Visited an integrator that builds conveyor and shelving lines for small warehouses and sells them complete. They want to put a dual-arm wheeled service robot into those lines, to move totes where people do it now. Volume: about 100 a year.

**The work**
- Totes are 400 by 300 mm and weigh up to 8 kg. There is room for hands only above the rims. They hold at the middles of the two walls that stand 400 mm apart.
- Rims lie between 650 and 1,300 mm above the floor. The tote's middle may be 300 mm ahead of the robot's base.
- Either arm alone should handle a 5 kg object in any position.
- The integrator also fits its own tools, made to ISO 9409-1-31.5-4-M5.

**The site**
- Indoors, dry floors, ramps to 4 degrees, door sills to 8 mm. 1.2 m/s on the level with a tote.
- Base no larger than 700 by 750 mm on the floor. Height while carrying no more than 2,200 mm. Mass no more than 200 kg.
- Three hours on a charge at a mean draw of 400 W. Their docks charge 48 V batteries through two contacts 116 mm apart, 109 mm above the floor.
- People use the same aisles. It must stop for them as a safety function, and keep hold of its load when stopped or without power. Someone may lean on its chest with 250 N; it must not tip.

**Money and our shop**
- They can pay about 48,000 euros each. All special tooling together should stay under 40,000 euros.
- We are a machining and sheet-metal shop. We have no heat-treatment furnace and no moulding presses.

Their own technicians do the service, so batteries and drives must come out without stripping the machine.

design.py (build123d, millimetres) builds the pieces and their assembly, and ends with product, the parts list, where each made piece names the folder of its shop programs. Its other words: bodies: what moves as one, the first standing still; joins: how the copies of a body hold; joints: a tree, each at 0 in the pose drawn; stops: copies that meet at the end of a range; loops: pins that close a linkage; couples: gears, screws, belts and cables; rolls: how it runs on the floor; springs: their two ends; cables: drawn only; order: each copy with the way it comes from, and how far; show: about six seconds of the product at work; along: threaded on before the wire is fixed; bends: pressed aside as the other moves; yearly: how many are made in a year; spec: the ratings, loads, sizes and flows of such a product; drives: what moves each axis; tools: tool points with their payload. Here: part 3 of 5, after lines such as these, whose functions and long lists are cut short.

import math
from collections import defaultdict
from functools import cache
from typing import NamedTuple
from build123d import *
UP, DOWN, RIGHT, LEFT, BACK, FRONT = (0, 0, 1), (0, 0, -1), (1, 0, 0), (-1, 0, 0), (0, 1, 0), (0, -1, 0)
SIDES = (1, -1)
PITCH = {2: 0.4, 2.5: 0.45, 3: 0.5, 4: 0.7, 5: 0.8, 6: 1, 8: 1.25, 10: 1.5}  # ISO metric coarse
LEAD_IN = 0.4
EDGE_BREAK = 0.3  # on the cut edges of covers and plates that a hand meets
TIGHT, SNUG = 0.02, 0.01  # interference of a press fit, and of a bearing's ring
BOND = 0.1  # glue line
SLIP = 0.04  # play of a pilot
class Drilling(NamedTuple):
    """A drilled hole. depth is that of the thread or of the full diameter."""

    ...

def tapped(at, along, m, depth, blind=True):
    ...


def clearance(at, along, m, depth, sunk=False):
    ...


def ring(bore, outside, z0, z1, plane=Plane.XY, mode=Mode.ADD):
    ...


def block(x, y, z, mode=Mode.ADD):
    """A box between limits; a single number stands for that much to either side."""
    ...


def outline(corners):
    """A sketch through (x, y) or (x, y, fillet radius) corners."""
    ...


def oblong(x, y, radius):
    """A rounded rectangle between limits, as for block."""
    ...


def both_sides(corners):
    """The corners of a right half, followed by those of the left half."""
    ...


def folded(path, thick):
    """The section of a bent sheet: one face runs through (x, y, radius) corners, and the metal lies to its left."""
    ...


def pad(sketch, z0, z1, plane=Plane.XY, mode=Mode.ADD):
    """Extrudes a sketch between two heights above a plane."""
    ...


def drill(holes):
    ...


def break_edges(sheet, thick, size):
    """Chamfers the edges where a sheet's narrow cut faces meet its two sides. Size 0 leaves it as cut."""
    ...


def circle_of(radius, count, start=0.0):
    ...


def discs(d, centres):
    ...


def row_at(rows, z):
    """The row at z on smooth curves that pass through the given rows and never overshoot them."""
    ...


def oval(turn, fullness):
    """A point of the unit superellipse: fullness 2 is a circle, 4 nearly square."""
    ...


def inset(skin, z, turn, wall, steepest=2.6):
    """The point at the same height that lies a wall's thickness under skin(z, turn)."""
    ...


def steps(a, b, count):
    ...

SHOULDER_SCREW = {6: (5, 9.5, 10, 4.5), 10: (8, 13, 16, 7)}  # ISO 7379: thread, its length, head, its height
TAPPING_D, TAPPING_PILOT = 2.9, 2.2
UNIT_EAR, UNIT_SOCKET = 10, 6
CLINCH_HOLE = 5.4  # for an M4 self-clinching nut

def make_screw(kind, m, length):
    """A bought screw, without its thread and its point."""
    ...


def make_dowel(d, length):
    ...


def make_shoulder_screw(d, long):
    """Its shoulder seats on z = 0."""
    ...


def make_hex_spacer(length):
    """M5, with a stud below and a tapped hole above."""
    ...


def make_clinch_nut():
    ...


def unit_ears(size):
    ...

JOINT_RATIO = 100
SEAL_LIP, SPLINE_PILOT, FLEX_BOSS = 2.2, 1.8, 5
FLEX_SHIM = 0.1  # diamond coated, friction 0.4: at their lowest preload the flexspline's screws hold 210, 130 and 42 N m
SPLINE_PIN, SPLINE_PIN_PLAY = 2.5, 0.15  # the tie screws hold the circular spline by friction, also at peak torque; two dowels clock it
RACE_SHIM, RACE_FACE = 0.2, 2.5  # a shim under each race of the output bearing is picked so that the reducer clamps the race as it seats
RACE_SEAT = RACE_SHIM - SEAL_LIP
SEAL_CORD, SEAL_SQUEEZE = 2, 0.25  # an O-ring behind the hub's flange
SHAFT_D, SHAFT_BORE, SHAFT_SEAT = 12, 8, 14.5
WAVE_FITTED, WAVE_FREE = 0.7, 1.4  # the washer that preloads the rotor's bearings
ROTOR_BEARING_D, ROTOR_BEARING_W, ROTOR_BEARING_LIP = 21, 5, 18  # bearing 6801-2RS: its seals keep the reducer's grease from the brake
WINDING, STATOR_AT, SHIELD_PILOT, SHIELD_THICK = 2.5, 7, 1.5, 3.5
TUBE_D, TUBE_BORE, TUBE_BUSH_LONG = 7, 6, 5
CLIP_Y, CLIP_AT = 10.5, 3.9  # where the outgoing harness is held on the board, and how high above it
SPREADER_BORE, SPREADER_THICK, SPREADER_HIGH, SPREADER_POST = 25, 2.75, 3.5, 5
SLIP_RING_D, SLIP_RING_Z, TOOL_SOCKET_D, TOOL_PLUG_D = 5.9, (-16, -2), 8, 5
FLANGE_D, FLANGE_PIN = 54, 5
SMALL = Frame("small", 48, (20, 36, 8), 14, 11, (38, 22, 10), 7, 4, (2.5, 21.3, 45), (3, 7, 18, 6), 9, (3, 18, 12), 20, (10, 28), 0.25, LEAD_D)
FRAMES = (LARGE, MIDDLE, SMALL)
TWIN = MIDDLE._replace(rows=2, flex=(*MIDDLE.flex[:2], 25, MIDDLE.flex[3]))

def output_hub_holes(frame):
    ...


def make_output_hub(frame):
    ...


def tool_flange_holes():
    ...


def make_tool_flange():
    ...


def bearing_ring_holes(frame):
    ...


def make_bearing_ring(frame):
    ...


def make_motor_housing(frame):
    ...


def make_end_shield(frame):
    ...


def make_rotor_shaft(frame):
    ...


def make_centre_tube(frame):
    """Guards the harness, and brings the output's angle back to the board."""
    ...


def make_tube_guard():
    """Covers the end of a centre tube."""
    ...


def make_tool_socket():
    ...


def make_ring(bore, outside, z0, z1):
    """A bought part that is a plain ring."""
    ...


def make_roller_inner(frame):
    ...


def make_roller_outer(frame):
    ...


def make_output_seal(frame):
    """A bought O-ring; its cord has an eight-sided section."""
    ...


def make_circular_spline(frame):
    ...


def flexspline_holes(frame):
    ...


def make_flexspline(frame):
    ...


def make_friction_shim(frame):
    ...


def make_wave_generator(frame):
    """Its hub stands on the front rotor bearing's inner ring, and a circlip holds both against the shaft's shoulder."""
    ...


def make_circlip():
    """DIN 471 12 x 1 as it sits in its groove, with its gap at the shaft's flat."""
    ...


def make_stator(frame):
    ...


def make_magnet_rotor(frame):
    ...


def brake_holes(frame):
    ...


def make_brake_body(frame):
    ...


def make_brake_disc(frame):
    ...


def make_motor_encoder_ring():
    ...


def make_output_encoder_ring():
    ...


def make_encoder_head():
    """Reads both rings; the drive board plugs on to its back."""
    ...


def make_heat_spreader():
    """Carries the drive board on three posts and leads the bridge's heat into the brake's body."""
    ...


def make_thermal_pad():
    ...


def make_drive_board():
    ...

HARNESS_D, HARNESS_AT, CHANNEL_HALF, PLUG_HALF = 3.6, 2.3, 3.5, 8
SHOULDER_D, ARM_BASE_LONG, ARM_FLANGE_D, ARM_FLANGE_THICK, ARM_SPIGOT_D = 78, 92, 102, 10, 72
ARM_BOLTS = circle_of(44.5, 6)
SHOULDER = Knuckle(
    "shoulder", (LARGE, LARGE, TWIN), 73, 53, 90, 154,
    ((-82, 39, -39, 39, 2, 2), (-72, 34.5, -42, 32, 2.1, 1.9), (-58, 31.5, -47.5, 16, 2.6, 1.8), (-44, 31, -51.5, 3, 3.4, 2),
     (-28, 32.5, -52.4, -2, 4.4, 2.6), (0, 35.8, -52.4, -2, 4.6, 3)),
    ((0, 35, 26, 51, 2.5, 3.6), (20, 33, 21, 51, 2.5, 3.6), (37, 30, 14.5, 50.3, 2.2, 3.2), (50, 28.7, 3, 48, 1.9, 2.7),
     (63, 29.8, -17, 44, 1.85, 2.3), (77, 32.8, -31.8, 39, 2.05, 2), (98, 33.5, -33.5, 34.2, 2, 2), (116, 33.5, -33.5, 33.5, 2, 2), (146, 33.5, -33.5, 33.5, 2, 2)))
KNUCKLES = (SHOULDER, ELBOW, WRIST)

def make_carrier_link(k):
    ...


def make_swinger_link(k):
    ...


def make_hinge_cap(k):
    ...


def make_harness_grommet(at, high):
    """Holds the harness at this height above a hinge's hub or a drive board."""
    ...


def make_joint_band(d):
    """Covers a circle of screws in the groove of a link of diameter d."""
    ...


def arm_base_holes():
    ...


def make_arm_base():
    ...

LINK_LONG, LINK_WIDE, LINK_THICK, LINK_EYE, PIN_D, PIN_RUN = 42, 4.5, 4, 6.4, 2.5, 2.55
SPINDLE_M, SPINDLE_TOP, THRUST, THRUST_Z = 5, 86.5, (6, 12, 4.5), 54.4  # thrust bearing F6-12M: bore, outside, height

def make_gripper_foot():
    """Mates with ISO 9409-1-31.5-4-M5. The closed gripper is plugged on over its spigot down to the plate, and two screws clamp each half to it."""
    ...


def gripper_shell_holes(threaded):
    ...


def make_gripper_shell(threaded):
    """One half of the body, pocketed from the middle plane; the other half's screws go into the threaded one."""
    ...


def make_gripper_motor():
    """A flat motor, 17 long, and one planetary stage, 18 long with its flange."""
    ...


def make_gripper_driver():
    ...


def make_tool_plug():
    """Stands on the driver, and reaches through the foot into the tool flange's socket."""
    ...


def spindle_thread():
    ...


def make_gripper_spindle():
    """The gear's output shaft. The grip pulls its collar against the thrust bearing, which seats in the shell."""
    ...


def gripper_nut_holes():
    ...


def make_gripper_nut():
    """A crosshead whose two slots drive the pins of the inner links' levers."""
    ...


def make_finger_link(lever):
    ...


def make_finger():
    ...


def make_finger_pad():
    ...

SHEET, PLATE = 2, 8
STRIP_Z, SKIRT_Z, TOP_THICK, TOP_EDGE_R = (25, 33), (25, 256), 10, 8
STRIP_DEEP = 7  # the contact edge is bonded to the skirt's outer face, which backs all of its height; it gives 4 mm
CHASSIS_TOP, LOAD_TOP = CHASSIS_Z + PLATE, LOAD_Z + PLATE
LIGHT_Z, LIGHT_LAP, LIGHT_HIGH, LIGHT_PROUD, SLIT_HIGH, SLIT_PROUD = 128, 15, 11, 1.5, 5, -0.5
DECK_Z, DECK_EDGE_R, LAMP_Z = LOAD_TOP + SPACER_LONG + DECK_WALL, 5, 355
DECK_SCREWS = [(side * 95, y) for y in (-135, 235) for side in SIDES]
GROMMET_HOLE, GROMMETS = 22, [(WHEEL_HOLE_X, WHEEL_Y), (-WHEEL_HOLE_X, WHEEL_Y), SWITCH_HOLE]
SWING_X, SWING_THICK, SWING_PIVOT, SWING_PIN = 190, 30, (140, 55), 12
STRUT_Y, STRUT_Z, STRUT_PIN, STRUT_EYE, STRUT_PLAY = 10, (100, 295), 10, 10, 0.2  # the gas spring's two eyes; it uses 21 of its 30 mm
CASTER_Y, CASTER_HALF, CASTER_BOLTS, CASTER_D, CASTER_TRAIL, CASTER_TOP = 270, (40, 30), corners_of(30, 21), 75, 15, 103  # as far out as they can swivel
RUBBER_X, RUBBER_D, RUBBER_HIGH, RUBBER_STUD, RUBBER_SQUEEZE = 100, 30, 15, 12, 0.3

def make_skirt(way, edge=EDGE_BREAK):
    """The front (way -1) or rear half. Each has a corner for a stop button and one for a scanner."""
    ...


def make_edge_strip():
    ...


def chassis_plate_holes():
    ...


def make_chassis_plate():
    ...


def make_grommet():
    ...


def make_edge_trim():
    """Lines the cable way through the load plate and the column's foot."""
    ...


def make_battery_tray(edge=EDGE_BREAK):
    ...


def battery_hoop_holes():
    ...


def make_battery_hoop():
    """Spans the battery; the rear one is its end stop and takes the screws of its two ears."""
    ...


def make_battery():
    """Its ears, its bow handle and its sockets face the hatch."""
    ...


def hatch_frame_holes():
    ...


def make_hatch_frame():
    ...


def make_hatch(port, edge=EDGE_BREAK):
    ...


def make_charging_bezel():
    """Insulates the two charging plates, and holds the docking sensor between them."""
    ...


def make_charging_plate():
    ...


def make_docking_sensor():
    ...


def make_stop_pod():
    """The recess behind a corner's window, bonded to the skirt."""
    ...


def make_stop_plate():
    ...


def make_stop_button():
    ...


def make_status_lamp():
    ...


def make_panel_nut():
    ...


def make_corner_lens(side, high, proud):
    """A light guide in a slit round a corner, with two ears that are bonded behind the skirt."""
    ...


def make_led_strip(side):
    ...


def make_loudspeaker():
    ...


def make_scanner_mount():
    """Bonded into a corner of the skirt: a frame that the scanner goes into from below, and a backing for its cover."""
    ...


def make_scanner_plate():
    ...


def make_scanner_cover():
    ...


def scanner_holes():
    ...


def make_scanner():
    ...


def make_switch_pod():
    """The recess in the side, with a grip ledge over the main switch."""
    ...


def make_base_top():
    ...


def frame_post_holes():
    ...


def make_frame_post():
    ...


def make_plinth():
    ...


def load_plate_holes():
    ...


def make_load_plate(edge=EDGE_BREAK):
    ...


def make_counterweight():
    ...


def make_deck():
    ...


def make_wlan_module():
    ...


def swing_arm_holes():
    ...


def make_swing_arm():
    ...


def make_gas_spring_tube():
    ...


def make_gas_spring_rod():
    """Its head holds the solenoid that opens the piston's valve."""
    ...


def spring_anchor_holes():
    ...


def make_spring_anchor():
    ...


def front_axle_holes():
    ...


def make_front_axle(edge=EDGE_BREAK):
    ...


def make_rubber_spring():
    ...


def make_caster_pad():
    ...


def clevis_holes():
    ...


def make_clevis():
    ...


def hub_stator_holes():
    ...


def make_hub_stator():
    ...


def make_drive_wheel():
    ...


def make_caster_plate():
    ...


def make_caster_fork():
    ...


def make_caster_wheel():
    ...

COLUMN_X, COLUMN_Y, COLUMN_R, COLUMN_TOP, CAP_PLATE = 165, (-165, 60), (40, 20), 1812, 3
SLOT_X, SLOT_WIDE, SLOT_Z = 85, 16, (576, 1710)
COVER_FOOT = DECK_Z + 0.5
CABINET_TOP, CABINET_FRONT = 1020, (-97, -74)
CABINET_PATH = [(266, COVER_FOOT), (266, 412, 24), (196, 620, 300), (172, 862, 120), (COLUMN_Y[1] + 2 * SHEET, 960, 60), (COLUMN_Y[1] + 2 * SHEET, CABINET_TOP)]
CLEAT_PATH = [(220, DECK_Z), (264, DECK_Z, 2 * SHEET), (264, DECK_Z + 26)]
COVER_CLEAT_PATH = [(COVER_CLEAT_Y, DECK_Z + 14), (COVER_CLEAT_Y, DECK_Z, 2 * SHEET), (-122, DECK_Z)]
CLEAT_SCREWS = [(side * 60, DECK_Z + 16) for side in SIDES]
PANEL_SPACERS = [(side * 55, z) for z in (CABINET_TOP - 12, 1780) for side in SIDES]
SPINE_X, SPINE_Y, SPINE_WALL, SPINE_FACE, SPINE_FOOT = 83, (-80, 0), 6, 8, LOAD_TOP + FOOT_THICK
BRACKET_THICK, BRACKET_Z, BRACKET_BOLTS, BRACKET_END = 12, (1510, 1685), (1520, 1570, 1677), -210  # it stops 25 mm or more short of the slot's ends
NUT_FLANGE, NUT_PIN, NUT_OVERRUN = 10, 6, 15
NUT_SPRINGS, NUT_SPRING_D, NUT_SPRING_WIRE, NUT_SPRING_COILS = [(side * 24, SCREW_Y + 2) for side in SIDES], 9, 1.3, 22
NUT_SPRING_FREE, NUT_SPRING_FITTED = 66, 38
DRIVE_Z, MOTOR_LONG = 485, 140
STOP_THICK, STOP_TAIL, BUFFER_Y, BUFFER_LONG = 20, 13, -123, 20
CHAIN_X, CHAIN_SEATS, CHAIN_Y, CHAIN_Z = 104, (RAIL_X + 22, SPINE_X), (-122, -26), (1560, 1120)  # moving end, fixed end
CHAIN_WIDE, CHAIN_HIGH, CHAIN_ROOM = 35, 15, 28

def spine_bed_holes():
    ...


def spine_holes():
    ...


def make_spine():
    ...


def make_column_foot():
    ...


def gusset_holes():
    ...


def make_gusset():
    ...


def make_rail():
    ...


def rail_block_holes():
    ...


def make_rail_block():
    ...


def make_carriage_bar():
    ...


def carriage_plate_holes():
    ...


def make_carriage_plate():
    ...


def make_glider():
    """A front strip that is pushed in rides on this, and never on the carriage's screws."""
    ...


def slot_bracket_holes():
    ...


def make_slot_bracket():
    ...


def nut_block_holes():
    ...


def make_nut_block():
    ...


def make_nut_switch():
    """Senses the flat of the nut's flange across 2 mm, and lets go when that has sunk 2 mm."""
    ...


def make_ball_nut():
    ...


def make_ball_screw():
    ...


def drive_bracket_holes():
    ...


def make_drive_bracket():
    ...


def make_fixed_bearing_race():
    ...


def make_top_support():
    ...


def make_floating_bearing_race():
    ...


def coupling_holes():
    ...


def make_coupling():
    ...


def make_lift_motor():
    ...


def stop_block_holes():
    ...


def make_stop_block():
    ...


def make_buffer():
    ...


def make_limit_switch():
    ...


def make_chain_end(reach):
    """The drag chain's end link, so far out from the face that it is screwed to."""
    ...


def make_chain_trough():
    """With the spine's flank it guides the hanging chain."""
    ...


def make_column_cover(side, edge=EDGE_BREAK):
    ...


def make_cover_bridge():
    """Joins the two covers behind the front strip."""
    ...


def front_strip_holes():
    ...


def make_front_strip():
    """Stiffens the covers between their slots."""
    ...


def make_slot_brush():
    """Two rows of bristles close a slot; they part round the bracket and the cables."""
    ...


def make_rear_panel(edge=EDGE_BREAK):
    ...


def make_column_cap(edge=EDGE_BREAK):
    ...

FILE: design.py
def make_cabinet_side(edge=EDGE_BREAK):
    with BuildPart() as side:
        pad(outline([*CABINET_PATH, (CABINET_FRONT[0], CABINET_TOP, 2), (CABINET_FRONT[1], COVER_FOOT)]), -SHEET / 2, SHEET / 2, Plane.YZ)
        break_edges(side, SHEET, edge)
    return side.part


def make_cabinet_back(edge=EDGE_BREAK):
    with BuildPart() as back:
        pad(folded(CABINET_PATH, SHEET), -COLUMN_X - 0.3, COLUMN_X + 0.3, Plane.YZ)
        for low, high in (CABINET_PATH[1:3], CABINET_PATH[2:4]):  # air comes in below and leaves above
            a, b = Vector(0, *low[:2]), Vector(0, *high[:2])
            with BuildSketch(Plane((a + b) / 2, x_dir=RIGHT, z_dir=Vector(RIGHT).cross(b - a))):
                with GridLocations(90, 14, 3, 5):
                    SlotOverall(70, 5)
            extrude(amount=SHEET, both=True, mode=Mode.SUBTRACT)
        break_edges(back, SHEET, edge)
        drill([*(clearance((x, CABINET_PATH[-1][0], z), FRONT, 5, SHEET) for x, z in PANEL_SPACERS[:2]),
               *(clearance((x, CABINET_PATH[0][0], z), FRONT, 5, SHEET) for x, z in CLEAT_SCREWS)])
    return back.part


def make_cabinet_cleat():
    with BuildPart() as cleat:
        pad(folded(CLEAT_PATH, SHEET), -110, 110, Plane.YZ)
        drill([*(clearance((x, y, DECK_Z), UP, 5, SHEET) for x, y in DECK_SCREWS[2:]), *(Drilling((x, CLEAT_PATH[1][0], z), FRONT, CLINCH_HOLE, SHEET) for x, z in CLEAT_SCREWS)])
    return cleat.part


def make_cover_cleat():
    """Backs the foot of a column cover against a push from the front."""
    with BuildPart() as cleat:
        pad(folded(COVER_CLEAT_PATH, SHEET), -20, 20, Plane.YZ)
        drill([clearance((0, DECK_SCREWS[0][1], DECK_Z), UP, 5, SHEET)])
    return cleat.part


# ---------------------------------------------------------------- torso shells
# Origin: on the floor under the seam between the two shells, with the lift at its top.

TORSO_Y = -280
SHOULDER_X, SHOULDER_Z, SHOULDER_RISE = 246, 1755, 40
SHELL_WALL, SHELL_SEAM = {-1: 2.85, 1: 2.9}, 0.3  # formed from 4 mm sheet; the deeper front thins more
SHELL_DRAFT, END_DRAFT, SHELL_FULLNESS = 0.06, 0.05, 2.5
TORSO_ROWS = (  # z, half width, depth to the front, depth to the rear
    (1352, 95, 53, 52), (1362, 102, 61, 60), (1400, 113, 76, 72), (1457, 138, 100, 86), (1494, 157, 110.2, 94), (1530, 177, 113.5, 100),
    (1576, 203, 121, 105), (1612, 214, 121, 106), (1645, 213, 115, 105), (1668, 207, 108, 102), (1690, 195, 100, 96), (1710, 177, 92, 89),
    (1732, 149, 81, 80), (1757, 105, 67, 68), (1772, 77, 58, 60), (1785, 56, 49, 52))
WAIST_Z, NECK_Z = TORSO_ROWS[0][0], TORSO_ROWS[-1][0]
BREAST = 110  # the flat shield on the chest
PANEL = both_sides([(46, 1753, 6), (108, 1710, 14), (64, 1668, 14)])
VOICE_SLOT, SILL_HIGH = (40, (1590, 1612), 4), 10
WAIST_PLANE, WAIST_LEAD = Plane((0, 0, WAIST_Z), x_dir=RIGHT, z_dir=(0, -END_DRAFT, 1)), (30, 20)  # the rear shell's underside
HEAD_Y, HEAD_Z = 10, 1871
NECK_HOLE_D, SHOULDER_HOLE_D = 60, SHOULDER_D + 4
BRACKET_WINDOW = ((SLOT_X - 8, SLOT_X + 8), (BRACKET_Z[0] - 4, BRACKET_Z[1] + 23), 4)
LUG_Z, LUG_SCREW_Y = (1430, 1757), 11
POST_Z, POST_D = (1450, 1675), 24


def shoulder_plane(side):
    """At the shoulder hinge, with its normal along the arm's first axis."""
    return Plane(Pos(side * SHOULDER_X, 0, SHOULDER_Z) * Rot(0, side * (90 - SHOULDER_RISE), 0) * Rot(0, 0, 180 * (side > 0)))


def torso_point(z, turn, way):
    _, half, front, rear = row_at(TORSO_ROWS, z)
    x, y = oval(turn, SHELL_FULLNESS)
    depth = y * (rear if way > 0 else front)
    return Vector((half - SHELL_DRAFT * depth * way) * x, depth, z)

@cache
def torso_body(way, wall=0.0):
    """The front (way -1) or rear (way 1) half of the torso, or with a wall the room inside it, which runs past the seam."""
    first, sections = 0 if way > 0 else math.pi, []
    for z in steps(WAIST_Z + wall - 1, NECK_Z - wall + 1, 30):
        points = [inset(lambda z, turn: torso_point(z, turn, way), z, t, wall) for t in steps(first - 0.1, first + math.pi + 0.1, 21)]
        sections.append(Wire([Edge.make_spline(points, parameters=list(range(22))), Edge.make_line(points[-1], points[0])]))
    with BuildPart() as body:
        add(Solid.make_loft(sections))
        split(bisect_by=Plane((0, way * (SHELL_SEAM / 2 - wall), 0), z_dir=(0, way, 0)))
        split(bisect_by=Plane((0, 0, WAIST_Z + wall), z_dir=(0, -way * END_DRAFT, 1)))
        split(bisect_by=Plane((0, 0, NECK_Z - wall), z_dir=(0, -way * END_DRAFT, -1)))
        if way < 0:
            split(bisect_by=Plane((0, wall - BREAST, 0), z_dir=BACK))
    return body.part


def lug_seat(side, z):
    """On the rear shell just behind the seam: where a screw's head bears, and the way out of the shell."""
    turn = math.asin(LUG_SCREW_Y / row_at(TORSO_ROWS, z)[3])
    point = torso_point(z, turn, 1)
    normal = (torso_point(z, turn + 0.01, 1) - torso_point(z, turn - 0.01, 1)).cross(torso_point(z + 1, turn, 1) - torso_point(z - 1, turn, 1)).normalized()
    return Vector(side * point.X, point.Y, point.Z), Vector(side * normal.X, normal.Y, normal.Z)


def waist_hole(way):
    """For the lead of a waist pad."""
    under = Plane(Rot(0, 0, 180 * (way < 0)) * WAIST_PLANE.location)
    return Drilling(tuple(under.from_local_coords(WAIST_LEAD)), tuple(under.z_dir), 5, SHELL_WALL[way] + 1)


def rear_shell_holes():
    seats = [lug_seat(side, z) for side in SIDES for z in LUG_Z]
    return [*(clearance(at, -out, 3, SHELL_WALL[1] + 1) for at, out in seats), waist_hole(1)]


def shell_blank(way):
    with BuildPart() as shell:
        add(torso_body(way))
        add(torso_body(way, SHELL_WALL[way]), mode=Mode.SUBTRACT)
        ring(0, NECK_HOLE_D, -12, 1, Plane((0, HEAD_Y, NECK_Z)), Mode.SUBTRACT)
        for side in SIDES:
            ring(0, SHOULDER_HOLE_D, -SHOULDER.before - 25, -60, shoulder_plane(side), Mode.SUBTRACT)
    return shell.part


def front_windows():
    return outline(PANEL) + oblong(*VOICE_SLOT)


def rear_windows():
    return oblong(*BRACKET_WINDOW) + Pos(-2 * SLOT_X, 0) * oblong(*BRACKET_WINDOW)


def make_front_shell():
    with BuildPart() as shell:
        add(shell_blank(-1))
        pad(front_windows(), 30, BREAST + 1, Plane.XZ, Mode.SUBTRACT)
        drill([waist_hole(-1)])
    return shell.part


def make_rear_shell():
    with BuildPart() as shell:
        add(shell_blank(1))
        pad(rear_windows(), -BREAST, -30, Plane.XZ, Mode.SUBTRACT)
        drill(rear_shell_holes())
    return shell.part


def make_chest_panel():
    """Flush in the front shell's window, with a flange that is bonded behind it."""
    flange = both_sides([(48, 1754, 6), (114, 1710, 16), (66, 1663, 16)])
    with BuildPart() as face:
        add(torso_body(-1))
        pad(offset(outline(PANEL), -0.3, mode=Mode.PRIVATE), 30, BREAST + 1, Plane.XZ, Mode.INTERSECT)
    with BuildPart() as panel:
        add(torso_body(-1, SHELL_WALL[-1] + BOND))
        pad(outline(flange), 31, BREAST, Plane.XZ, Mode.INTERSECT)
        add(face.part)
        add(torso_body(-1, SHELL_WALL[-1] + 2), mode=Mode.SUBTRACT)
    return panel.part


def make_voice_sill():
    """The slope that leads into the voice slot, with a flange that is bonded behind the shell."""
    (half, (low, high), radius), inside = VOICE_SLOT, BREAST - SHELL_WALL[-1] - BOND
    with BuildPart() as sill:
        pad(oblong(half - 0.3, (low + 0.3, high), radius), inside, BREAST, Plane.XZ)
        pad(outline([(-BREAST, low), (-inside, low + SILL_HIGH), (-inside, low)]), -half, half, Plane.YZ, Mode.INTERSECT)
        pad(oblong(half + 5, (low - 6, low + SILL_HIGH), 2), inside - 1.5, inside, Plane.XZ)
    return sill.part


def make_waist_pad():
    """One under each shell stops the lift when the waist touches anything."""
    with BuildPart() as mat:
        pad(oblong(76, (2, 40), 18), -4, 0, WAIST_PLANE)
    return mat.part


def make_shell_lug(side, z):
    """Bonded into the front shell; it reaches over the seam and takes a screw through the rear shell."""
    at, out = lug_seat(side, z)
    seat = Plane((at.X, 0, at.Z), x_dir=BACK, z_dir=(out.X, 0, out.Z))
    halves = []
    for way in SIDES:
        with BuildPart() as half:
            pad(outline([(0, -9), (20 * way, -9), (20 * way, 9), (0, 9)]), -12, 2, seat)
            add(torso_body(way, SHELL_WALL[way] + BOND * (way < 0)), mode=Mode.INTERSECT)
        halves.append(half.part)
    with BuildPart() as lug:
        add(halves)
        drill([Drilling(tuple(at), tuple(-out), TAPPING_PILOT, 14)])
    return lug.part


def make_shell_post(z):
    """Bonded into the rear shell, and screwed to the chest plate."""
    with BuildPart() as post:
        ring(0, POST_D, 0, 60, Plane((0, CHEST_Y[1], z), z_dir=BACK))
        add(torso_body(1, SHELL_WALL[1] + BOND), mode=Mode.INTERSECT)
        drill([Drilling((0, CHEST_Y[1], z), BACK, TAPPING_PILOT, 8)])
    return post.part


# ---------------------------------------------------------------- chest frame

CHEST_Y, TIE_Y = (58, 70), (-63, -58)
CHEST = both_sides([(56, 1440, 8), (96, 1480, 8), (96, 1560, 20), (146, 1590, 8), (146, 1622, 8), (96, 1686, 8), (66, 1686, 8), (36, 1722, 8)])
TIE = both_sides([(138, 1588, 6), (138, 1622, 6), (84, 1676, 6)])
SEAT_THICK, SEAT_HALF = 14, 54
SEAT_AT = -SHOULDER.before - ARM_BASE_LONG
SEAT_BOLTS = (-36, 0, 36)
NECK_BOLTS = [(side * 20, 1706) for side in SIDES]
ARM_CONTROLLER, USB_HUB, TERMINAL_BLOCK, VOICE = (64, 48, 20), (64, 36, 16), (116, 20, 16), (92, 24, 42)
VOICE_Z = (sum(VOICE_SLOT[1]) + SILL_HIGH) / 2


def on_chest(x, z, turn=0):
    return Pos(x, CHEST_Y[0], z) * Rot(90, 0, turn)


CHEST_UNITS = [("Arm controller", ARM_CONTROLLER, on_chest(32, 1545, 90)), ("Arm controller", ARM_CONTROLLER, on_chest(-32, 1545, 90)),
               ("Data hub", USB_HUB, on_chest(0, 1635)), ("Terminal block", TERMINAL_BLOCK, on_chest(0, 1475))]


def ear_holes(units, depth):
    """The tapped holes that units are screwed to."""
    return [tapped((place * Pos(x, y)).position, -Plane(place).z_dir, 4, depth, blind=False) for _, size, place in units for x, y in unit_ears(size)]


def seat_bolts():
    points = [shoulder_plane(side).from_local_coords((x, 0, SEAT_AT - SEAT_THICK / 2)) for side in SIDES for x in SEAT_BOLTS]
    return [(p.X, p.Z) for p in points]


def chest_plate_holes():
    y, thick = CHEST_Y[0], CHEST_Y[1] - CHEST_Y[0]
    return [*(clearance((side * SLOT_X, y, z), BACK, 6, thick) for side in SIDES for z in BRACKET_BOLTS), *(clearance((0, y, z), BACK, 3, thick) for z in POST_Z),
            *(clearance((x, CHEST_Y[1], z), FRONT, 6, thick, sunk=True) for x, z in seat_bolts()),
            *(tapped((x, y, z), BACK, 5, thick, blind=False) for x, z in NECK_BOLTS), *ear_holes(CHEST_UNITS, thick)]


def make_chest_plate():
    with BuildPart() as plate:
        pad(outline(CHEST), -CHEST_Y[1], -CHEST_Y[0], Plane.XZ)
        drill(chest_plate_holes())
    return plate.part


def tie_plate_holes():
    return [tapped((x, TIE_Y[0], VOICE_Z), BACK, 4, TIE_Y[1] - TIE_Y[0], blind=False) for x, _ in unit_ears(VOICE)]


def make_tie_plate():
    with BuildPart() as plate:
        pad(outline(TIE) - discs(7, seat_bolts()) - oblong(50, (1628, 1660), 10), -TIE_Y[1], -TIE_Y[0], Plane.XZ)
        drill(tie_plate_holes())
    return plate.part


def arm_seat_holes():
    return [*(clearance((x, y, 0), DOWN, 6, SEAT_THICK) for x, y in ARM_BOLTS),
            *(tapped((x, side * CHEST_Y[0], -SEAT_THICK / 2), (0, -side, 0), 6, 16.5) for x in SEAT_BOLTS for side in SIDES)]


def make_arm_seat():
    with BuildPart() as seat:
        pad(oblong(SEAT_HALF, CHEST_Y[0], 3), -SEAT_THICK, 0)
        ring(0, ARM_SPIGOT_D, -SEAT_THICK, 0, mode=Mode.SUBTRACT)
        drill(arm_seat_holes())
    return seat.part


def make_voice_module():
    long, wide, high = VOICE
    with BuildPart() as module:
        pad(oblong(long / 2, wide / 2, 5), 0, high)
        block(long / 2 + UNIT_EAR, 8, (0, 2))
        drill([clearance((x, y, 2), DOWN, 4, 2) for x, y in unit_ears(VOICE)])
    return module.part


# ---------------------------------------------------------------- neck and head
# Origin: the middle of the helmet, where the pan and tilt axes cross.

HELMET_HALF, HELMET_R, HELMET_WALL, HELMET_FULLNESS = 89, 84, 3, (2.9, 2.1)  # fullness below and above
VISOR_WINDOW = both_sides([(0, 44, 110), (70, 14, 8), (67, -52, 42), (0, -79, 70)])
VISOR_RIM = both_sides([(0, 49, 110), (73, 17, 9), (69.5, -54, 43), (0, -81, 70)])
WINDOW_EDGE_R = 0.5  # the window meets the chin at 30 degrees, where a sharp lip would not form
NECK_SLOT_HALF, NECK_SLOT = 20, (-23, 113)  # degrees from straight down toward the rear
HELMET_BOSSES = [(side * 36, 40) for side in SIDES]
SERVO_X, SERVO_HALF, SERVO_HIGH, HORN_D, HORN_HIGH = (-10, 30), 10.7, 47, 20, 4
HORN_SCREWS, SERVO_FEET, SERVO_END_Z = circle_of(7, 4, 45), (-3, 23), (-16, -28)
PAN_HORN_Z, TILT_HORN_X, COLLAR_THICK = -96, 22, 4
YOKE_HALF, YOKE_FOOT, YOKE_SOLE = 12, PAN_HORN_Z + COLLAR_THICK, 4.5
YOKE = [(-12, YOKE_FOOT), (24, YOKE_FOOT), (24, -85, 3.5), (44, -84, 12), (66, -58, 6), (38, -24, 12), (38, 9), (30, 9), (30, -27, 16),
        (59.5, -58, 4), (55, -66, 3.5), (40, -76, 20), (20, -83.5, 20), (12, YOKE_FOOT + YOKE_SOLE, 4), (-12, YOKE_FOOT + YOKE_SOLE)]
CAMERA, CAMERA_Y, CAMERA_SCREWS = (90, 25, 25), -40, (17, -17)  # as close behind the visor as its corners let it
LENSES, HOOD_WINDOWS = (-32.5, -11.5, 17.5, 32.5), ((-42, -23), (-21, 2), (4, 42))  # the second is the projector
VISOR_WALL, VISOR_EDGE = 2, 14  # formed from 3 mm optical sheet with a neutral smoke tint
PAN_SERVO = Pos(0, 0, PAN_HORN_Z) * Rot(0, 0, -90)
TILT_SERVO = Plane((TILT_HORN_X, 0, 0), x_dir=BACK, z_dir=RIGHT).location


@cache
def helmet_body(wall=0.0):
    sections = []
    for slant in steps(0.06, math.pi - 0.06, 16):
        spots = [oval(turn, HELMET_FULLNESS[math.sin(turn) > 0]) for turn in steps(0.3, 0.3 + 2 * math.pi, 24)[:-1]]
        half, radius = (HELMET_HALF - wall) * math.sin(slant), HELMET_R - wall
        points = [Vector(half * x, -radius * math.cos(slant), radius * math.sin(slant) * z) for x, z in spots]
        sections.append(Wire([Edge.make_spline(points, periodic=True, parameters=list(range(25)))]))
    return Solid.make_loft(sections)


def helmet_half(way):
    """The front (way -1) or rear half, with its two bosses and the slot that the neck swings in."""
    fan = [(150 * math.sin(math.radians(a)), -150 * math.cos(math.radians(a))) for a in steps(*NECK_SLOT, 3)]
    with BuildPart() as room:
        add(helmet_body(HELMET_WALL))
        pad(discs(11, HELMET_BOSSES), *sorted((-3 * way, -HELMET_R * way)), Plane.XZ, Mode.SUBTRACT)
    with BuildPart() as half:
        add(helmet_body())
        split(bisect_by=Plane((0, 0, 0), z_dir=(0, way, 0)))
        add(room.part, mode=Mode.SUBTRACT)
        pad(outline([(0, -1), *fan]), -NECK_SLOT_HALF, NECK_SLOT_HALF, Plane.YZ, Mode.SUBTRACT)
    return half.part


def make_helmet_front():
    with BuildPart() as helmet:
        add(helmet_half(-1))
        pad(outline(VISOR_WINDOW), 12, HELMET_R + 1, Plane.XZ, Mode.SUBTRACT)
        skin, throat = helmet.faces().sort_by(SortBy.AREA)[-1], HELMET_R * math.sin(math.radians(NECK_SLOT[0]))
        fillet(skin.edges().filter_by_position(Axis.Y, -HELMET_R, throat - HELMET_WALL), WINDOW_EDGE_R)
        drill([Drilling((x, -3, z), FRONT, TAPPING_PILOT, 13) for x, z in HELMET_BOSSES])
    return helmet.part


def make_helmet_rear():
    with BuildPart() as helmet:
        add(helmet_half(1))
        drill([clearance((x, 3, z), BACK, 3, 4) for x, z in HELMET_BOSSES])
        pad(discs(7, HELMET_BOSSES), -HELMET_R, -7, Plane.XZ, Mode.SUBTRACT)
    return helmet.part


def visor_outline():
    return outline(VISOR_RIM) - discs(13, HELMET_BOSSES)


def make_visor():
    with BuildPart() as visor:
        add(helmet_body(HELMET_WALL + BOND))
        pad(visor_outline(), VISOR_EDGE, HELMET_R, Plane.XZ, Mode.INTERSECT)
        add(helmet_body(HELMET_WALL + BOND + VISOR_WALL), mode=Mode.SUBTRACT)
    return visor.part


def servo_case_holes():
    return [*(tapped((x, 0, -SERVO_HIGH), UP, 3, 6, blind=False) for x in SERVO_FEET),
            *(tapped((SERVO_X[1], 0, z), LEFT, 3, 6, blind=False) for z in SERVO_END_Z)]


def make_servo_case():
    with BuildPart() as case:
        pad(oblong(SERVO_X, SERVO_HALF, 2), -SERVO_HIGH, -HORN_HIGH - 0.1)
        ring(0, 8.1, -14, 0, mode=Mode.SUBTRACT)
        drill(servo_case_holes())
    return case.part


def servo_horn_holes():
    return [tapped((x, y, 0), DOWN, 2.5, HORN_HIGH, blind=False) for x, y in HORN_SCREWS]


def make_servo_horn():
    with BuildPart() as horn:
        ring(0, HORN_D, -HORN_HIGH, 0)
        ring(0, 8, -13.9, 0)
        drill(servo_horn_holes())
    return horn.part


def neck_bracket_holes():
    wall, shelf = CHEST_Y[0] - HEAD_Y, PAN_HORN_Z - SERVO_HIGH
    return [*(clearance((0, -x, shelf), DOWN, 3, 8) for x in SERVO_FEET), *(clearance((x, wall, z - HEAD_Z), FRONT, 5, 8) for x, z in NECK_BOLTS)]


def make_neck_bracket():
    wall, shelf = CHEST_Y[0] - HEAD_Y, PAN_HORN_Z - SERVO_HIGH
    with BuildPart() as bracket:
        pad(outline([(-32, shelf), (wall, shelf), (wall, shelf - 32), (wall - 8, shelf - 32), (wall - 8, shelf - 8, 8.5), (-32, shelf - 8)]), -27, 27, Plane.YZ)
        drill(neck_bracket_holes())
    return bracket.part


def neck_collar_holes():
    return [*(clearance((x, y, YOKE_FOOT), DOWN, 2.5, COLLAR_THICK) for x, y in HORN_SCREWS),
            *(Drilling((side * 17, 9, YOKE_FOOT), DOWN, 9, COLLAR_THICK) for side in SIDES)]


def make_neck_collar():
    with BuildPart() as collar_disc:
        ring(0, NECK_HOLE_D - 3, PAN_HORN_Z, YOKE_FOOT)
        drill(neck_collar_holes())
    return collar_disc.part


def neck_yoke_holes():
    return [*(clearance((x, y, YOKE_FOOT), UP, 2.5, YOKE_SOLE) for x, y in HORN_SCREWS),
            *(clearance((TILT_HORN_X + z, SERVO_X[1], 0), BACK, 3, 8) for z in SERVO_END_Z)]


def make_neck_yoke():
    with BuildPart() as yoke:
        pad(outline(YOKE), -YOKE_HALF, YOKE_HALF, Plane.YZ)
        drill(neck_yoke_holes())
    return yoke.part


def make_head_cradle():
    """Turns with the tilt servo's horn, and carries the camera and the helmet."""
    x, z = HELMET_BOSSES[0]
    with BuildPart() as cradle:
        pad(outline([(CAMERA_Y, -12), (12, -12, 10), (12, 12), (3, z + 8), (-11, z + 8), (CAMERA_Y, 12)]), TILT_HORN_X, TILT_HORN_X + 6.5, Plane.YZ)
        block(x + 7, 3, (z - 8, z + 8))
        block(TILT_HORN_X + 6.5, (-11, 3), (z - 8, z + 8))
        block((-30, TILT_HORN_X + 6.5), (CAMERA_Y, CAMERA_Y + 4), 12)
        drill([*(clearance((TILT_HORN_X, y, z), RIGHT, 2.5, 6.5) for y, z in HORN_SCREWS), *(clearance((x, -3, z), BACK, 3, 6) for x, z in HELMET_BOSSES),
               *(clearance((x, CAMERA_Y, 0), BACK, 3, 4) for x in CAMERA_SCREWS)])
    return cradle.part


def camera_holes():
    return [tapped((x, CAMERA_Y, 0), FRONT, 3, 5, blind=False) for x in CAMERA_SCREWS]


def make_depth_camera():
    with BuildPart() as camera:
        pad(oblong(CAMERA[0] / 2, CAMERA[2] / 2, 11), -CAMERA_Y, CAMERA[1] - CAMERA_Y, Plane.XZ)
        drill([*camera_holes(), *(Drilling((x, CAMERA_Y - CAMERA[1], 0), BACK, 9, 1) for x in LENSES)])
    return camera.part


def make_camera_hood():
    """Reaches from the camera to the visor, and keeps the projector's reflection out of the imagers."""
    face = CAMERA[1] - CAMERA_Y
    with BuildPart() as hood:
        pad(oblong(CAMERA[0] / 2 - 1.5, CAMERA[2] / 2, 10), face, HELMET_R, Plane.XZ)
        add(helmet_body(HELMET_WALL + BOND + VISOR_WALL + 0.5), mode=Mode.INTERSECT)
        for window in HOOD_WINDOWS:
            pad(oblong(window, CAMERA[2] / 2 - 1.5, 8.5), face, HELMET_R, Plane.XZ, Mode.SUBTRACT)
    return hood.part


# ---------------------------------------------------------------- parts list

AL, AL_SHEET, AL_STRONG, AL_CAST = "aluminium 6061-T6", "aluminium 5052-H32", "aluminium 7075-T6", "aluminium A356"  # castings are ordered in temper T6
STEEL, STAINLESS = "mild steel S235", "stainless steel 304"
WHITE, GREY, DARK, BLACK = "#e4e4e2 paint", "#c9c9c9 paint", "#252527 plastic", "#161616 paint"
PIECES, SHAPES = {}, {}


def made(name, material, finish, build, *sizes, holes=(), **words):
    PIECES[name] = {"folder": name.lower().replace(" ", "_"), "material": material, "finish": finish, **thread_list(holes), **words}
    SHAPES[name] = (build, sizes)


def bought(name, sold_as, build, *sizes, holes=(), **words):
    PIECES[name] = {"bought": sold_as, **thread_list(holes), **words}
    SHAPES[name] = (build, sizes)


def thread(male, m, start, end, pitch=None):
    return {"male": male, "d": m, "pitch": pitch or PITCH[m], "from": list(start), "to": list(end)}


def thread_list(holes):
    threads = [thread(False, h.d, h.at, Vector(h.at) + Vector(h.along) * h.depth) for h in holes if h.tap]
    return {"threads": threads} if threads else {}


def screw_piece(kind, m, length, lock):
    standard = {"Cap": "ISO4762 M", "Button": "ISO7380 M", "Countersunk": "ISO10642 M", "Tapping": "TAPPING "}[kind]
    name = f"{kind} screw {'' if kind == 'Tapping' else 'M'}{m}x{length}"
    if lock or kind in ("Cap", "Countersunk"):  # the others hold covers or touch plastics, and go in dry
        name += ", thread lock"
    bought(name, f"{standard}{m}x{length}", make_screw, kind, m, length)
    return name


def look(finish, grams, material="steel"):
    return {"finish": finish, "grams": grams, "material": material}


made("Chassis plate", STEEL, GREY, make_chassis_plate, holes=chassis_plate_holes())
made("Battery tray", STEEL, GREY, make_battery_tray)
made("Battery hoop", STEEL, GREY, make_battery_hoop, holes=battery_hoop_holes())
made("Front skirt", STEEL, GREY, make_skirt, -1)
made("Rear skirt", STEEL, GREY, make_skirt, 1)
made("Hatch frame", STEEL, GREY, make_hatch_frame, holes=hatch_frame_holes())
made("Hatch", STEEL, GREY, make_hatch, True)
made("Battery hatch", STEEL, GREY, make_hatch, False)
made("Charging bezel", "PA12", GREY, make_charging_bezel)
made("Charging plate", "brass C260", "nickel", make_charging_plate)
made("Switch pod", "PA12", GREY, make_switch_pod)
made("Stop pod", "PA12", GREY, make_stop_pod)
made("Stop plate", STEEL, GREY, make_stop_plate)
made("Corner lens", "acrylic", "#f4f23c plastic", make_corner_lens, -1, LIGHT_HIGH, LIGHT_PROUD)
made("Slit lens", "acrylic", "#8c8c8c plastic", make_corner_lens, 1, SLIT_HIGH, SLIT_PROUD)
made("Scanner mount", "PA12", "grey plastic", make_scanner_mount)
made("Scanner plate", STEEL, GREY, make_scanner_plate)
made("Scanner cover", STEEL, GREY, make_scanner_cover)
made("Base top", "ABS", GREY, make_base_top)
made("Frame post", "free-cutting steel 11SMnPb30", "zinc steel", make_frame_post, holes=frame_post_holes())
made("Load plate", STEEL, GREY, make_load_plate, holes=load_plate_holes())
made("Counterweight", STEEL, GREY, make_counterweight)
made("Plinth", STEEL, GREY, make_plinth)
made("Deck", "ABS", DARK, make_deck)
made("Swing arm", AL, "aluminium", make_swing_arm, holes=swing_arm_holes())
made("Front axle", AL, "aluminium", make_front_axle, holes=front_axle_holes())
made("Spring anchor", AL, "aluminium", make_spring_anchor, holes=spring_anchor_holes())
made("Clevis", AL, "aluminium", make_clevis, holes=clevis_holes())
made("Caster pad", STEEL, "zinc steel", make_caster_pad)
made("Column foot", AL, "aluminium", make_column_foot)
made("Spine", "aluminium 6063-T6", "aluminium", make_spine, holes=spine_bed_holes() + spine_holes())
made("Gusset", AL, "aluminium", make_gusset, holes=gusset_holes())
made("Carriage bar", AL, "aluminium", make_carriage_bar)
made("Carriage plate", AL, "aluminium", make_carriage_plate, holes=carriage_plate_holes())
made("Slot bracket", AL, "aluminium", make_slot_bracket, holes=slot_bracket_holes())
made("Nut block", AL, "aluminium", make_nut_block, holes=nut_block_holes())
made("Nut spring", "spring steel", "steel", make_ring, NUT_SPRING_D - 2 * NUT_SPRING_WIRE, NUT_SPRING_D, 0, NUT_SPRING_FITTED)
made("Stop block", AL, "aluminium", make_stop_block, holes=stop_block_holes())
made("Left column cover", AL_SHEET, GREY, make_column_cover, 1)
made("Right column cover", AL_SHEET, GREY, make_column_cover, -1)
made("Cover bridge", AL_SHEET, GREY, make_cover_bridge)
made("Front strip", "aluminium 6063-T6", GREY, make_front_strip, holes=front_strip_holes())
made("Chain trough", AL_SHEET, "aluminium", make_chain_trough)
made("Rear panel", AL_SHEET, GREY, make_rear_panel)
made("Column cap", AL_SHEET, GREY, make_column_cap)
made("Cabinet side", AL_SHEET, GREY, make_cabinet_side)
made("Cabinet back", AL_SHEET, GREY, make_cabinet_back)
made("Cabinet cleat", AL_SHEET, "aluminium", make_cabinet_cleat)
made("Cover cleat", AL_SHEET, "aluminium", make_cover_cleat)
made("Chest plate", AL, "aluminium", make_chest_plate, holes=chest_plate_holes())
made("Tie plate", AL, "aluminium", make_tie_plate, holes=tie_plate_holes())
made("Arm seat", AL, "aluminium", make_arm_seat, holes=arm_seat_holes())
made("Front shell", "ABS", WHITE, make_front_shell)
made("Rear shell", "ABS", WHITE, make_rear_shell)
made("Chest panel", "PA12", "#1f2423 paint", make_chest_panel)
made("Voice sill", "PA12", WHITE, make_voice_sill)
made("Lower shell post", "PA12", "white plastic", make_shell_post, POST_Z[0])
made("Upper shell post", "PA12", "white plastic", make_shell_post, POST_Z[1])
LUGS = {f"{hand} {level} lug": (side, z) for side, hand in zip(SIDES, ("Left", "Right")) for z, level in zip(LUG_Z, ("waist", "shoulder"))}
for lug_name, lug_place in LUGS.items():
    made(lug_name, "PA12", "white plastic", make_shell_lug, *lug_place)
made("Neck bracket", AL, "aluminium", make_neck_bracket)
made("Neck collar", AL, "aluminium", make_neck_collar)
made("Neck yoke", AL, "aluminium", make_neck_yoke)
made("Head cradle", "PA12", "black plastic", make_head_cradle)
made("Helmet front", "PA12", WHITE, make_helmet_front)
made("Helmet rear", "PA12", WHITE, make_helmet_rear)
made("Visor", "PC", "#141414 plastic", make_visor)
made("Camera hood", "PA12", "black plastic", make_camera_hood)
made("Arm base", AL, GREY, make_arm_base, holes=arm_base_holes())
for knuckle, swung in zip(KNUCKLES, ("Upper arm", "Forearm", "Hand")):
    made(f"{knuckle.name.capitalize()} link", AL_CAST, GREY, make_carrier_link, knuckle)
    made(f"{swung} link", AL_CAST, GREY, make_swinger_link, knuckle)
    made(f"{knuckle.name.capitalize()} cap", AL, BLACK, make_hinge_cap, knuckle)
    for band_d in (knuckle.root_d, knuckle.barrel_d, knuckle.tube_d):
        made(f"Joint band {band_d:g}", "silicone", "black rubber", make_joint_band, band_d)
made("Tool flange", AL_STRONG, "aluminium", make_tool_flange, holes=tool_flange_holes())
made("Heat spreader", AL, "aluminium", make_heat_spreader)
made("Drive board", "FR4", "green plastic", make_drive_board)
made("Gripper foot", AL, BLACK, make_gripper_foot)
made("Gripper shell", AL, BLACK, make_gripper_shell, True, holes=gripper_shell_holes(True))
made("Gripper lid", AL, BLACK, make_gripper_shell, False)
made("Gripper nut", "phosphor bronze", "bronze", make_gripper_nut, holes=gripper_nut_holes())
made("Inner link", "alloy steel 42CrMo4", "blackened steel", make_finger_link, True)
made("Outer link", "alloy steel 42CrMo4", "blackened steel", make_finger_link, False)
made("Finger", AL_STRONG, BLACK, make_finger)
made("Finger pad", "rubber NBR", "black rubber", make_finger_pad)

for size in (*FRAMES, TWIN):
    made(f"Output hub {size.label}", AL_STRONG, "aluminium", make_output_hub, size, holes=output_hub_holes(size))
    made(f"Bearing ring {size.label}", AL_STRONG, "aluminium", make_bearing_ring, size, holes=bearing_ring_holes(size))
    made(f"Centre tube {size.label}", STAINLESS, "stainless steel", make_centre_tube, size)
for size, grams in zip(FRAMES, ((130, 45, 90, 70, 50, 190, 95, 120, 11), (80, 30, 50, 25, 20, 110, 50, 75, 11), (55, 20, 25, 22, 18, 55, 15, 42, 8))):
    made(f"Motor housing {size.name}", AL, "aluminium", make_motor_housing, size)
    made(f"End shield {size.name}", AL, "aluminium", make_end_shield, size)
    made(f"Rotor shaft {size.name}", "steel C45", "blackened steel", make_rotor_shaft, size)
    reducer = f"strain wave reducer set, size {size.gear}, {JOINT_RATIO}:1, hollow, made to order with a {size.body_d:g} mm ring, for {size.torque[0]} N m"
    roller = "sealed crossed-roller bearing {} x {} x {}".format(*size.roller)
    motor_kit = f"frameless brushless motor {size.stator[0]} x {size.stator[2]}, 24 V"
    holding_brake = f"spring-applied holding brake 24 V, {size.brake} N m"
    bought(f"Circular spline {size.name}", reducer, make_circular_spline, size, **look("steel", grams[0]))
    bought(f"Flexspline {size.name}", reducer, make_flexspline, size, holes=flexspline_holes(size), **look("steel", grams[1]))
    bought(f"Wave generator {size.name}", reducer, make_wave_generator, size, **look("steel", grams[2]))
    bought(f"Output bearing outer {size.name}", roller, make_roller_outer, size, **look("steel", grams[3]))
    bought(f"Output bearing inner {size.name}", roller, make_roller_inner, size, **look("steel", grams[4]))
    for race, shim in (("Inner", (size.roller[0] + LEAD_IN, size.roller[0] + 2 * RACE_FACE)), ("Outer", (size.roller[1] - 2 * RACE_FACE, size.roller[1] - LEAD_IN))):
        bought(f"{race} shim {size.name}", "shim washer {:g} x {:g}, picked from 0.05 to 0.5 mm in steps of 0.01".format(*shim),
               make_ring, *shim, -SEAL_LIP, RACE_SEAT, **look("steel", round(0.011 * shim[1], 2)))
    bought(f"Stator {size.name}", motor_kit, make_stator, size, **look("copper", grams[5]))
    bought(f"Magnet rotor {size.name}", motor_kit, make_magnet_rotor, size, **look("nickel", grams[6]))
    bought(f"Brake {size.name}", holding_brake, make_brake_body, size, holes=brake_holes(size), **look("blackened steel", grams[7]))
    bought(f"Brake disc {size.name}", holding_brake, make_brake_disc, size, **look("steel", grams[8]))
    bought(f"Output seal {size.name}", f"ORING {size.seal_bore}x{SEAL_CORD}", make_output_seal, size)
    bought(f"Friction shim {size.name}", f"diamond-coated friction shim {FLEX_SHIM} mm, {size.roller[0] + 5} across, {size.flex[3]} holes",
           make_friction_shim, size, **look("nickel", 0.4))
    bought("Lead bush" if size is SMALL else f"Lead bush {size.name}", f"silicone sleeve {size.lead_hole + 0.2:g} x {size.lead} x 5",
           make_ring, size.lead, size.lead_hole + 0.2, 0, SHIELD_THICK + SHIELD_PILOT, **look("grey rubber", 0.02, "silicone"))
bought("Rotor bearing inner", "BEARING 6801", make_ring, SHAFT_D, 14.9, 0, ROTOR_BEARING_W)
bought("Rotor bearing outer", "BEARING 6801", make_ring, 15, ROTOR_BEARING_D, 0, ROTOR_BEARING_W)
bought("Wave washer", f"wave washer 18 x 21, {WAVE_FREE} mm free", make_ring, ROTOR_BEARING_LIP, ROTOR_BEARING_D - 0.2, -WAVE_FITTED, 0,
       **look("blackened steel", 0.2, "spring steel"))
bought("Circlip", "retaining ring DIN 471 12 x 1", make_circlip, flexible=True, **look("blackened steel", 0.5, "spring steel"))
bought("Harness grommet", f"self-adhesive split cable grommet for {HARNESS_D} mm", make_harness_grommet, HARNESS_AT, 2 * HARNESS_AT, **look("black rubber", 0.2, "rubber"))
bought("Harness clip", f"self-adhesive cable clip for {HARNESS_D} mm", make_harness_grommet, CLIP_AT, CLIP_AT + 1.2, **look("white plastic", 0.1, "PA6"))
bought("Tube guard", f"nylon cable bushing for a {TUBE_BORE} mm hole", make_tube_guard, **look("white plastic", 0.05, "PA6"))
bought("Tube bush", f"polymer plain bush {TUBE_D} x {SHAFT_BORE} x {TUBE_BUSH_LONG}", make_ring, TUBE_D + 0.1, SHAFT_BORE - SLIP, 0, TUBE_BUSH_LONG, **look("grey plastic", 0.1, "PA6"))
ENCODER = f"dual inductive absolute encoder {SPREADER_BORE} mm, bores {TUBE_D} and {SHAFT_D}, head with three ears, 3.3 V, SPI"
bought("Motor encoder ring", ENCODER, make_motor_encoder_ring, **look("aluminium", 2.5, "aluminium"))

bought("Output encoder ring", ENCODER, make_output_encoder_ring, **look("aluminium", 0.5, "aluminium"))
bought("Encoder head", ENCODER, make_encoder_head, **look("green plastic", 1, "FR4"))
bought("Thermal pad", "thermal gap pad 1 mm, 3 W/mK, self-adhesive, die cut", make_thermal_pad, **look("grey rubber", 1, "silicone"))  # squeezed by 25%
bought("Slip ring", f"capsule slip ring {SLIP_RING_D} x 14, eight circuits of 1 A", make_ring, 0, SLIP_RING_D, *SLIP_RING_Z, **look("stainless steel", 2))
bought("Tool socket", "four-pole socket 8 mm, 30 V 3 A, keyed", make_tool_socket, **look("black plastic", 0.6, "PA6"))
bought("Tool plug", "four-pole plug 8 mm, 30 V 3 A, keyed, with floating contacts", make_tool_plug, **look("black plastic", 1.5, "PA6"))
GRIPPER_MOTOR = "flat brushless gear motor 32 mm, 24 V 30 W, 0.038 N m, with Hall encoder and a 22 mm planetary stage 6:1, whose shaft is an M5 lead screw"
bought("Gripper motor", GRIPPER_MOTOR, make_gripper_motor, **look("blackened steel", 85))
bought("Gripper spindle", GRIPPER_MOTOR, make_gripper_spindle, threads=[thread(True, SPINDLE_M, *((0, 0, z) for z in spindle_thread()))], **look("steel", 8))
THRUST_BEARING = "thrust ball bearing F6-12M, 6 x 12 x 4.5"
bought("Thrust bearing race", THRUST_BEARING, make_ring, THRUST[0], THRUST[1] - 0.2, THRUST_Z, THRUST_Z + 3.2, **look("steel", 1.4))
bought("Thrust bearing seat", THRUST_BEARING, make_ring, THRUST[0] + 0.2, THRUST[1], THRUST_Z + 3.25, THRUST_Z + THRUST[2], **look("steel", 0.7))
bought("Gripper driver", "potted brushless servo driver 30 x 28, 24 V 3 A, CAN", make_gripper_driver, **look("black plastic", 7, "PA6"))
for pin_name, pin_d, pin_long in (("Flange dowel", FLANGE_PIN, 10), ("Spline dowel", SPLINE_PIN, 8)):
    bought(pin_name, f"ISO2338 {pin_d}x{pin_long}", make_dowel, pin_d, pin_long)
for pin_name, pin_d, pin_long, pin_grams in (("Link pin", PIN_D, 16, 0.6), ("Link pivot pin", PIN_D, 24, 0.9), ("Pivot pin", SWING_PIN, 60, 53)):
    bought(pin_name, f"hardened and ground dowel pin ISO 8734 {pin_d} x {pin_long}", make_dowel, pin_d, pin_long, **look("steel", pin_grams))
for spacer_name, spacer_long in (("Long spacer", SKIRT_Z[1] - CHASSIS_TOP), ("Short spacer", COLUMN_Y[1] - SPINE_Y[1])):
    bought(spacer_name, f"hexagon spacer M5 x {spacer_long}, male and female", make_hex_spacer, spacer_long, **look("zinc steel", round(0.66 * spacer_long)),
           threads=[thread(True, 5, (0, 0, 0), (0, 0, -6)), thread(False, 5, (0, 0, spacer_long), (0, 0, spacer_long - 12))])
bought("Cable grommet", f"open cable bushing for a {GROMMET_HOLE} mm hole", make_grommet, **look("black rubber", 2, "rubber"))
bought("Edge trim", "rubber edge protection strip", make_edge_trim, **look("black rubber", 12, "rubber"))
bought("Clinch nut", "self-clinching nut M4", make_clinch_nut, threads=[thread(False, 4, (0, 0, 0), (0, 0, -4))], **look("zinc steel", 0.8))
CASTER = f"swivel caster {CASTER_D} mm, polyurethane, 150 kg"
bought("Caster plate", CASTER, make_caster_plate, **look("zinc steel", 200))
bought("Caster fork", CASTER, make_caster_fork, **look("zinc steel", 300))
bought("Caster wheel", CASTER, make_caster_wheel, **look("dark grey plastic", 200, "polyurethane"))
HUB_SERVO = "geared hub servo motor 48 V 400 W, 20 N m, with 170 mm polyurethane wheel, encoder and 25 N m brake"
bought("Hub motor stator", HUB_SERVO, make_hub_stator, holes=hub_stator_holes(), **look("steel", 900))
bought("Drive wheel", HUB_SERVO, make_drive_wheel, **look("dark grey plastic", 3700))
bought("Pivot bush", "bronze plain bush 12 x 16 x 30", make_ring, SWING_PIN + 0.05, SWING_PIN + 4 + TIGHT, -SWING_THICK / 2, SWING_THICK / 2, **look("bronze", 22, "bronze"))
GAS_SPRING = "locking gas spring 10/22, stroke 30, 450 N, oil damped, rigid both ways to 1800 N until its 24 V solenoid frees it"
bought("Gas spring tube", GAS_SPRING, make_gas_spring_tube, **look("black paint", 160))
bought("Gas spring rod", GAS_SPRING, make_gas_spring_rod, **look("steel", 170))
bought("Rubber spring", f"rubber buffer {RUBBER_D} x {RUBBER_HIGH} with M8 stud, 400 N/mm", make_rubber_spring,
       threads=[thread(True, 8, (0, 0, 0), (0, 0, -RUBBER_STUD))], **look("black rubber", 28, "rubber"))
for pin_name, pin_d, pin_long, pin_grams in (("Eye screw", STRUT_PIN, STRUT_EYE + STRUT_PLAY, 20), ("Nut guide screw", NUT_PIN, NUT_FLANGE + NUT_OVERRUN, 9)):
    pin_m, pin_thread = SHOULDER_SCREW[pin_d][:2]
    bought(pin_name, f"shoulder screw ISO 7379 {pin_d} x {pin_long:.0f}, M{pin_m}, with thread lock", make_shoulder_screw, pin_d, pin_long,
           threads=[thread(True, pin_m, (0, 0, 0), (0, 0, -pin_thread))], **look("blackened steel", pin_grams))
bought("Battery", "lithium iron phosphate battery 48 V 30 Ah, slide-in, with management board, protection, thermistor and a fused, switched charge port",
       make_battery, **look("#24457a paint", 15000))
bought("Edge strip", f"self-adhesive pressure-sensitive safety edge 8 x {STRIP_DEEP}, 4 mm of travel, four-wire, made to length with rear outlets", make_edge_strip, **look("black rubber", 100, "rubber EPDM"))
bought("Waist pad", "self-adhesive pressure-sensitive safety pad 152 x 38 x 4, four-wire", make_waist_pad, **look("white rubber", 25, "rubber EPDM"))
PANEL_THREAD = [thread(True, 22, (0, 0, 0), (0, 0, -18), 1)]
bought("Emergency stop button", "emergency stop button 22 mm, two NC contacts", make_stop_button, threads=PANEL_THREAD, **look("#b5121b plastic", 50, "PA6"))
bought("Status lamp", "pilot lamp 22 mm, green LED 12 V 0.3 W", make_status_lamp, threads=PANEL_THREAD, **look("#35c832 plastic", 15, "PC"))
bought("Main switch", "latching push switch 22 mm, 48 V 5 A", make_status_lamp, threads=PANEL_THREAD, **look("stainless steel", 35))
bought("Push button", "momentary push button 22 mm, one NO contact", make_status_lamp, threads=PANEL_THREAD, **look("stainless steel", 30))
bought("Panel nut", "panel nut M22 x 1", make_panel_nut, threads=[thread(False, 22, (0, 0, 0), (0, 0, -4), 1)], **look("nickel", 8, "brass"))
bought("Loudspeaker", "loudspeaker 92 mm, 8 ohm 5 W", make_loudspeaker, **look("black plastic", 120, "ABS"))
bought("Corner light strip", "flexible LED strip 12 V 1 W, yellow", make_led_strip, -1, **look("white plastic", 3, "polyimide"))
bought("Slit light strip", "flexible LED strip 12 V 1 W, white", make_led_strip, 1, **look("white plastic", 3, "polyimide"))
bought("Lidar scanner", "2D lidar scanner, 270 degrees, 12 V 3 W, with field outputs", make_scanner, holes=scanner_holes(), **look("black plastic", 160, "PC"))
bought("Docking sensor", "infrared docking sensor 12 V", make_docking_sensor, **look("black plastic", 25, "PC"))
bought("WLAN module", "self-adhesive dual-band WLAN module with built-in antennas and lead, USB 5 V 2 W", make_wlan_module, **look("black plastic", 15, "ABS"))
GUIDE = "profile rail guide size 20, HGR20 x 1180 with HGH20CA blocks and their oil cassettes"
bought("Profile rail", GUIDE, make_rail, **look("steel", 2600))
bought("Rail block", GUIDE, make_rail_block, holes=rail_block_holes(), **look("steel", 300))
BALL_SCREW = "ball screw 20 x 10 with flange nut and oil cassette, ends machined"
bought("Ball screw", BALL_SCREW, make_ball_screw, **look("steel", 2800))
bought("Ball nut", BALL_SCREW, make_ball_nut, **look("steel", 350))
FIXED_SUPPORT, FLOATING_SUPPORT = "servo bracket, bore 15, with paired angular-contact bearings and locknut", "floating bearing support unit, bore 15"
bought("Drive bracket", FIXED_SUPPORT, make_drive_bracket, holes=drive_bracket_holes(), **look("blackened steel", 1400))
bought("Fixed bearing race", FIXED_SUPPORT, make_fixed_bearing_race, **look("steel", 70))
bought("Top support", FLOATING_SUPPORT, make_top_support, **look("blackened steel", 450))
bought("Floating bearing race", FLOATING_SUPPORT, make_floating_bearing_race, **look("steel", 15))
bought("Coupling", "clamping disc coupling 32 x 36, bores 12 and 14", make_coupling, holes=coupling_holes(), **look("aluminium", 70, "aluminium"))
LIFT_MOTOR = "servo motor 60 mm, 48 V 400 W, 1.27 N m, with absolute encoder and 1.5 N m brake"
bought("Lift motor", LIFT_MOTOR, make_lift_motor, **look("black paint", 1600))
bought("Lift motor shaft", LIFT_MOTOR, make_ring, 0, 14, DRIVE_Z - 59.9, DRIVE_Z + 30, **look("steel", 110))
bought("Buffer", "rubber buffer 20 x 20 with M6 stud", make_buffer, threads=[thread(True, 6, (0, BUFFER_Y, 0), (0, BUFFER_Y, -10))], **look("black rubber", 14, "rubber"))
bought("Limit switch", "inductive limit switch 24 V, 4 mm range on all metals, on its bracket", make_limit_switch, **look("black plastic", 25, "PA6"))
bought("Nut switch", "flat inductive safety switch 12 V, two channels, 3 mm range, on its bracket", make_nut_switch, **look("black plastic", 25, "PA6"))
DRAG_CHAIN = f"drag chain, 10 x {CHAIN_ROOM} inside, radius 48, 640 long, with both end links"
for end_name, end_seat, end_grams in zip(("Moving chain end", "Fixed chain end"), CHAIN_SEATS, (3, 6)):
    bought(end_name, DRAG_CHAIN, make_chain_end, CHAIN_X - end_seat, **look("black plastic", end_grams, "PA6"))
bought("Glider", "self-adhesive nylon wear strip 30 x 2", make_glider, **look("white plastic", 16, "PA6"))
bought("Slot brush", "self-adhesive double strip brush 40 x 1150", make_slot_brush, flexible=True, **look("#1a1a1a plastic", 60, "PA6"))
NECK_SERVO = "serial bus servo 12 V, 3 N m, with potentiometer"
bought("Neck servo", NECK_SERVO, make_servo_case, holes=servo_case_holes(), **look("black plastic", 62, "aluminium"))
bought("Neck servo horn", NECK_SERVO, make_servo_horn, holes=servo_horn_holes(), **look("aluminium", 5, "aluminium"))
bought("Depth camera", "depth camera 90 x 25 x 25, USB 5 V 3 W", make_depth_camera, holes=camera_holes(), **look("aluminium", 75, "aluminium"))
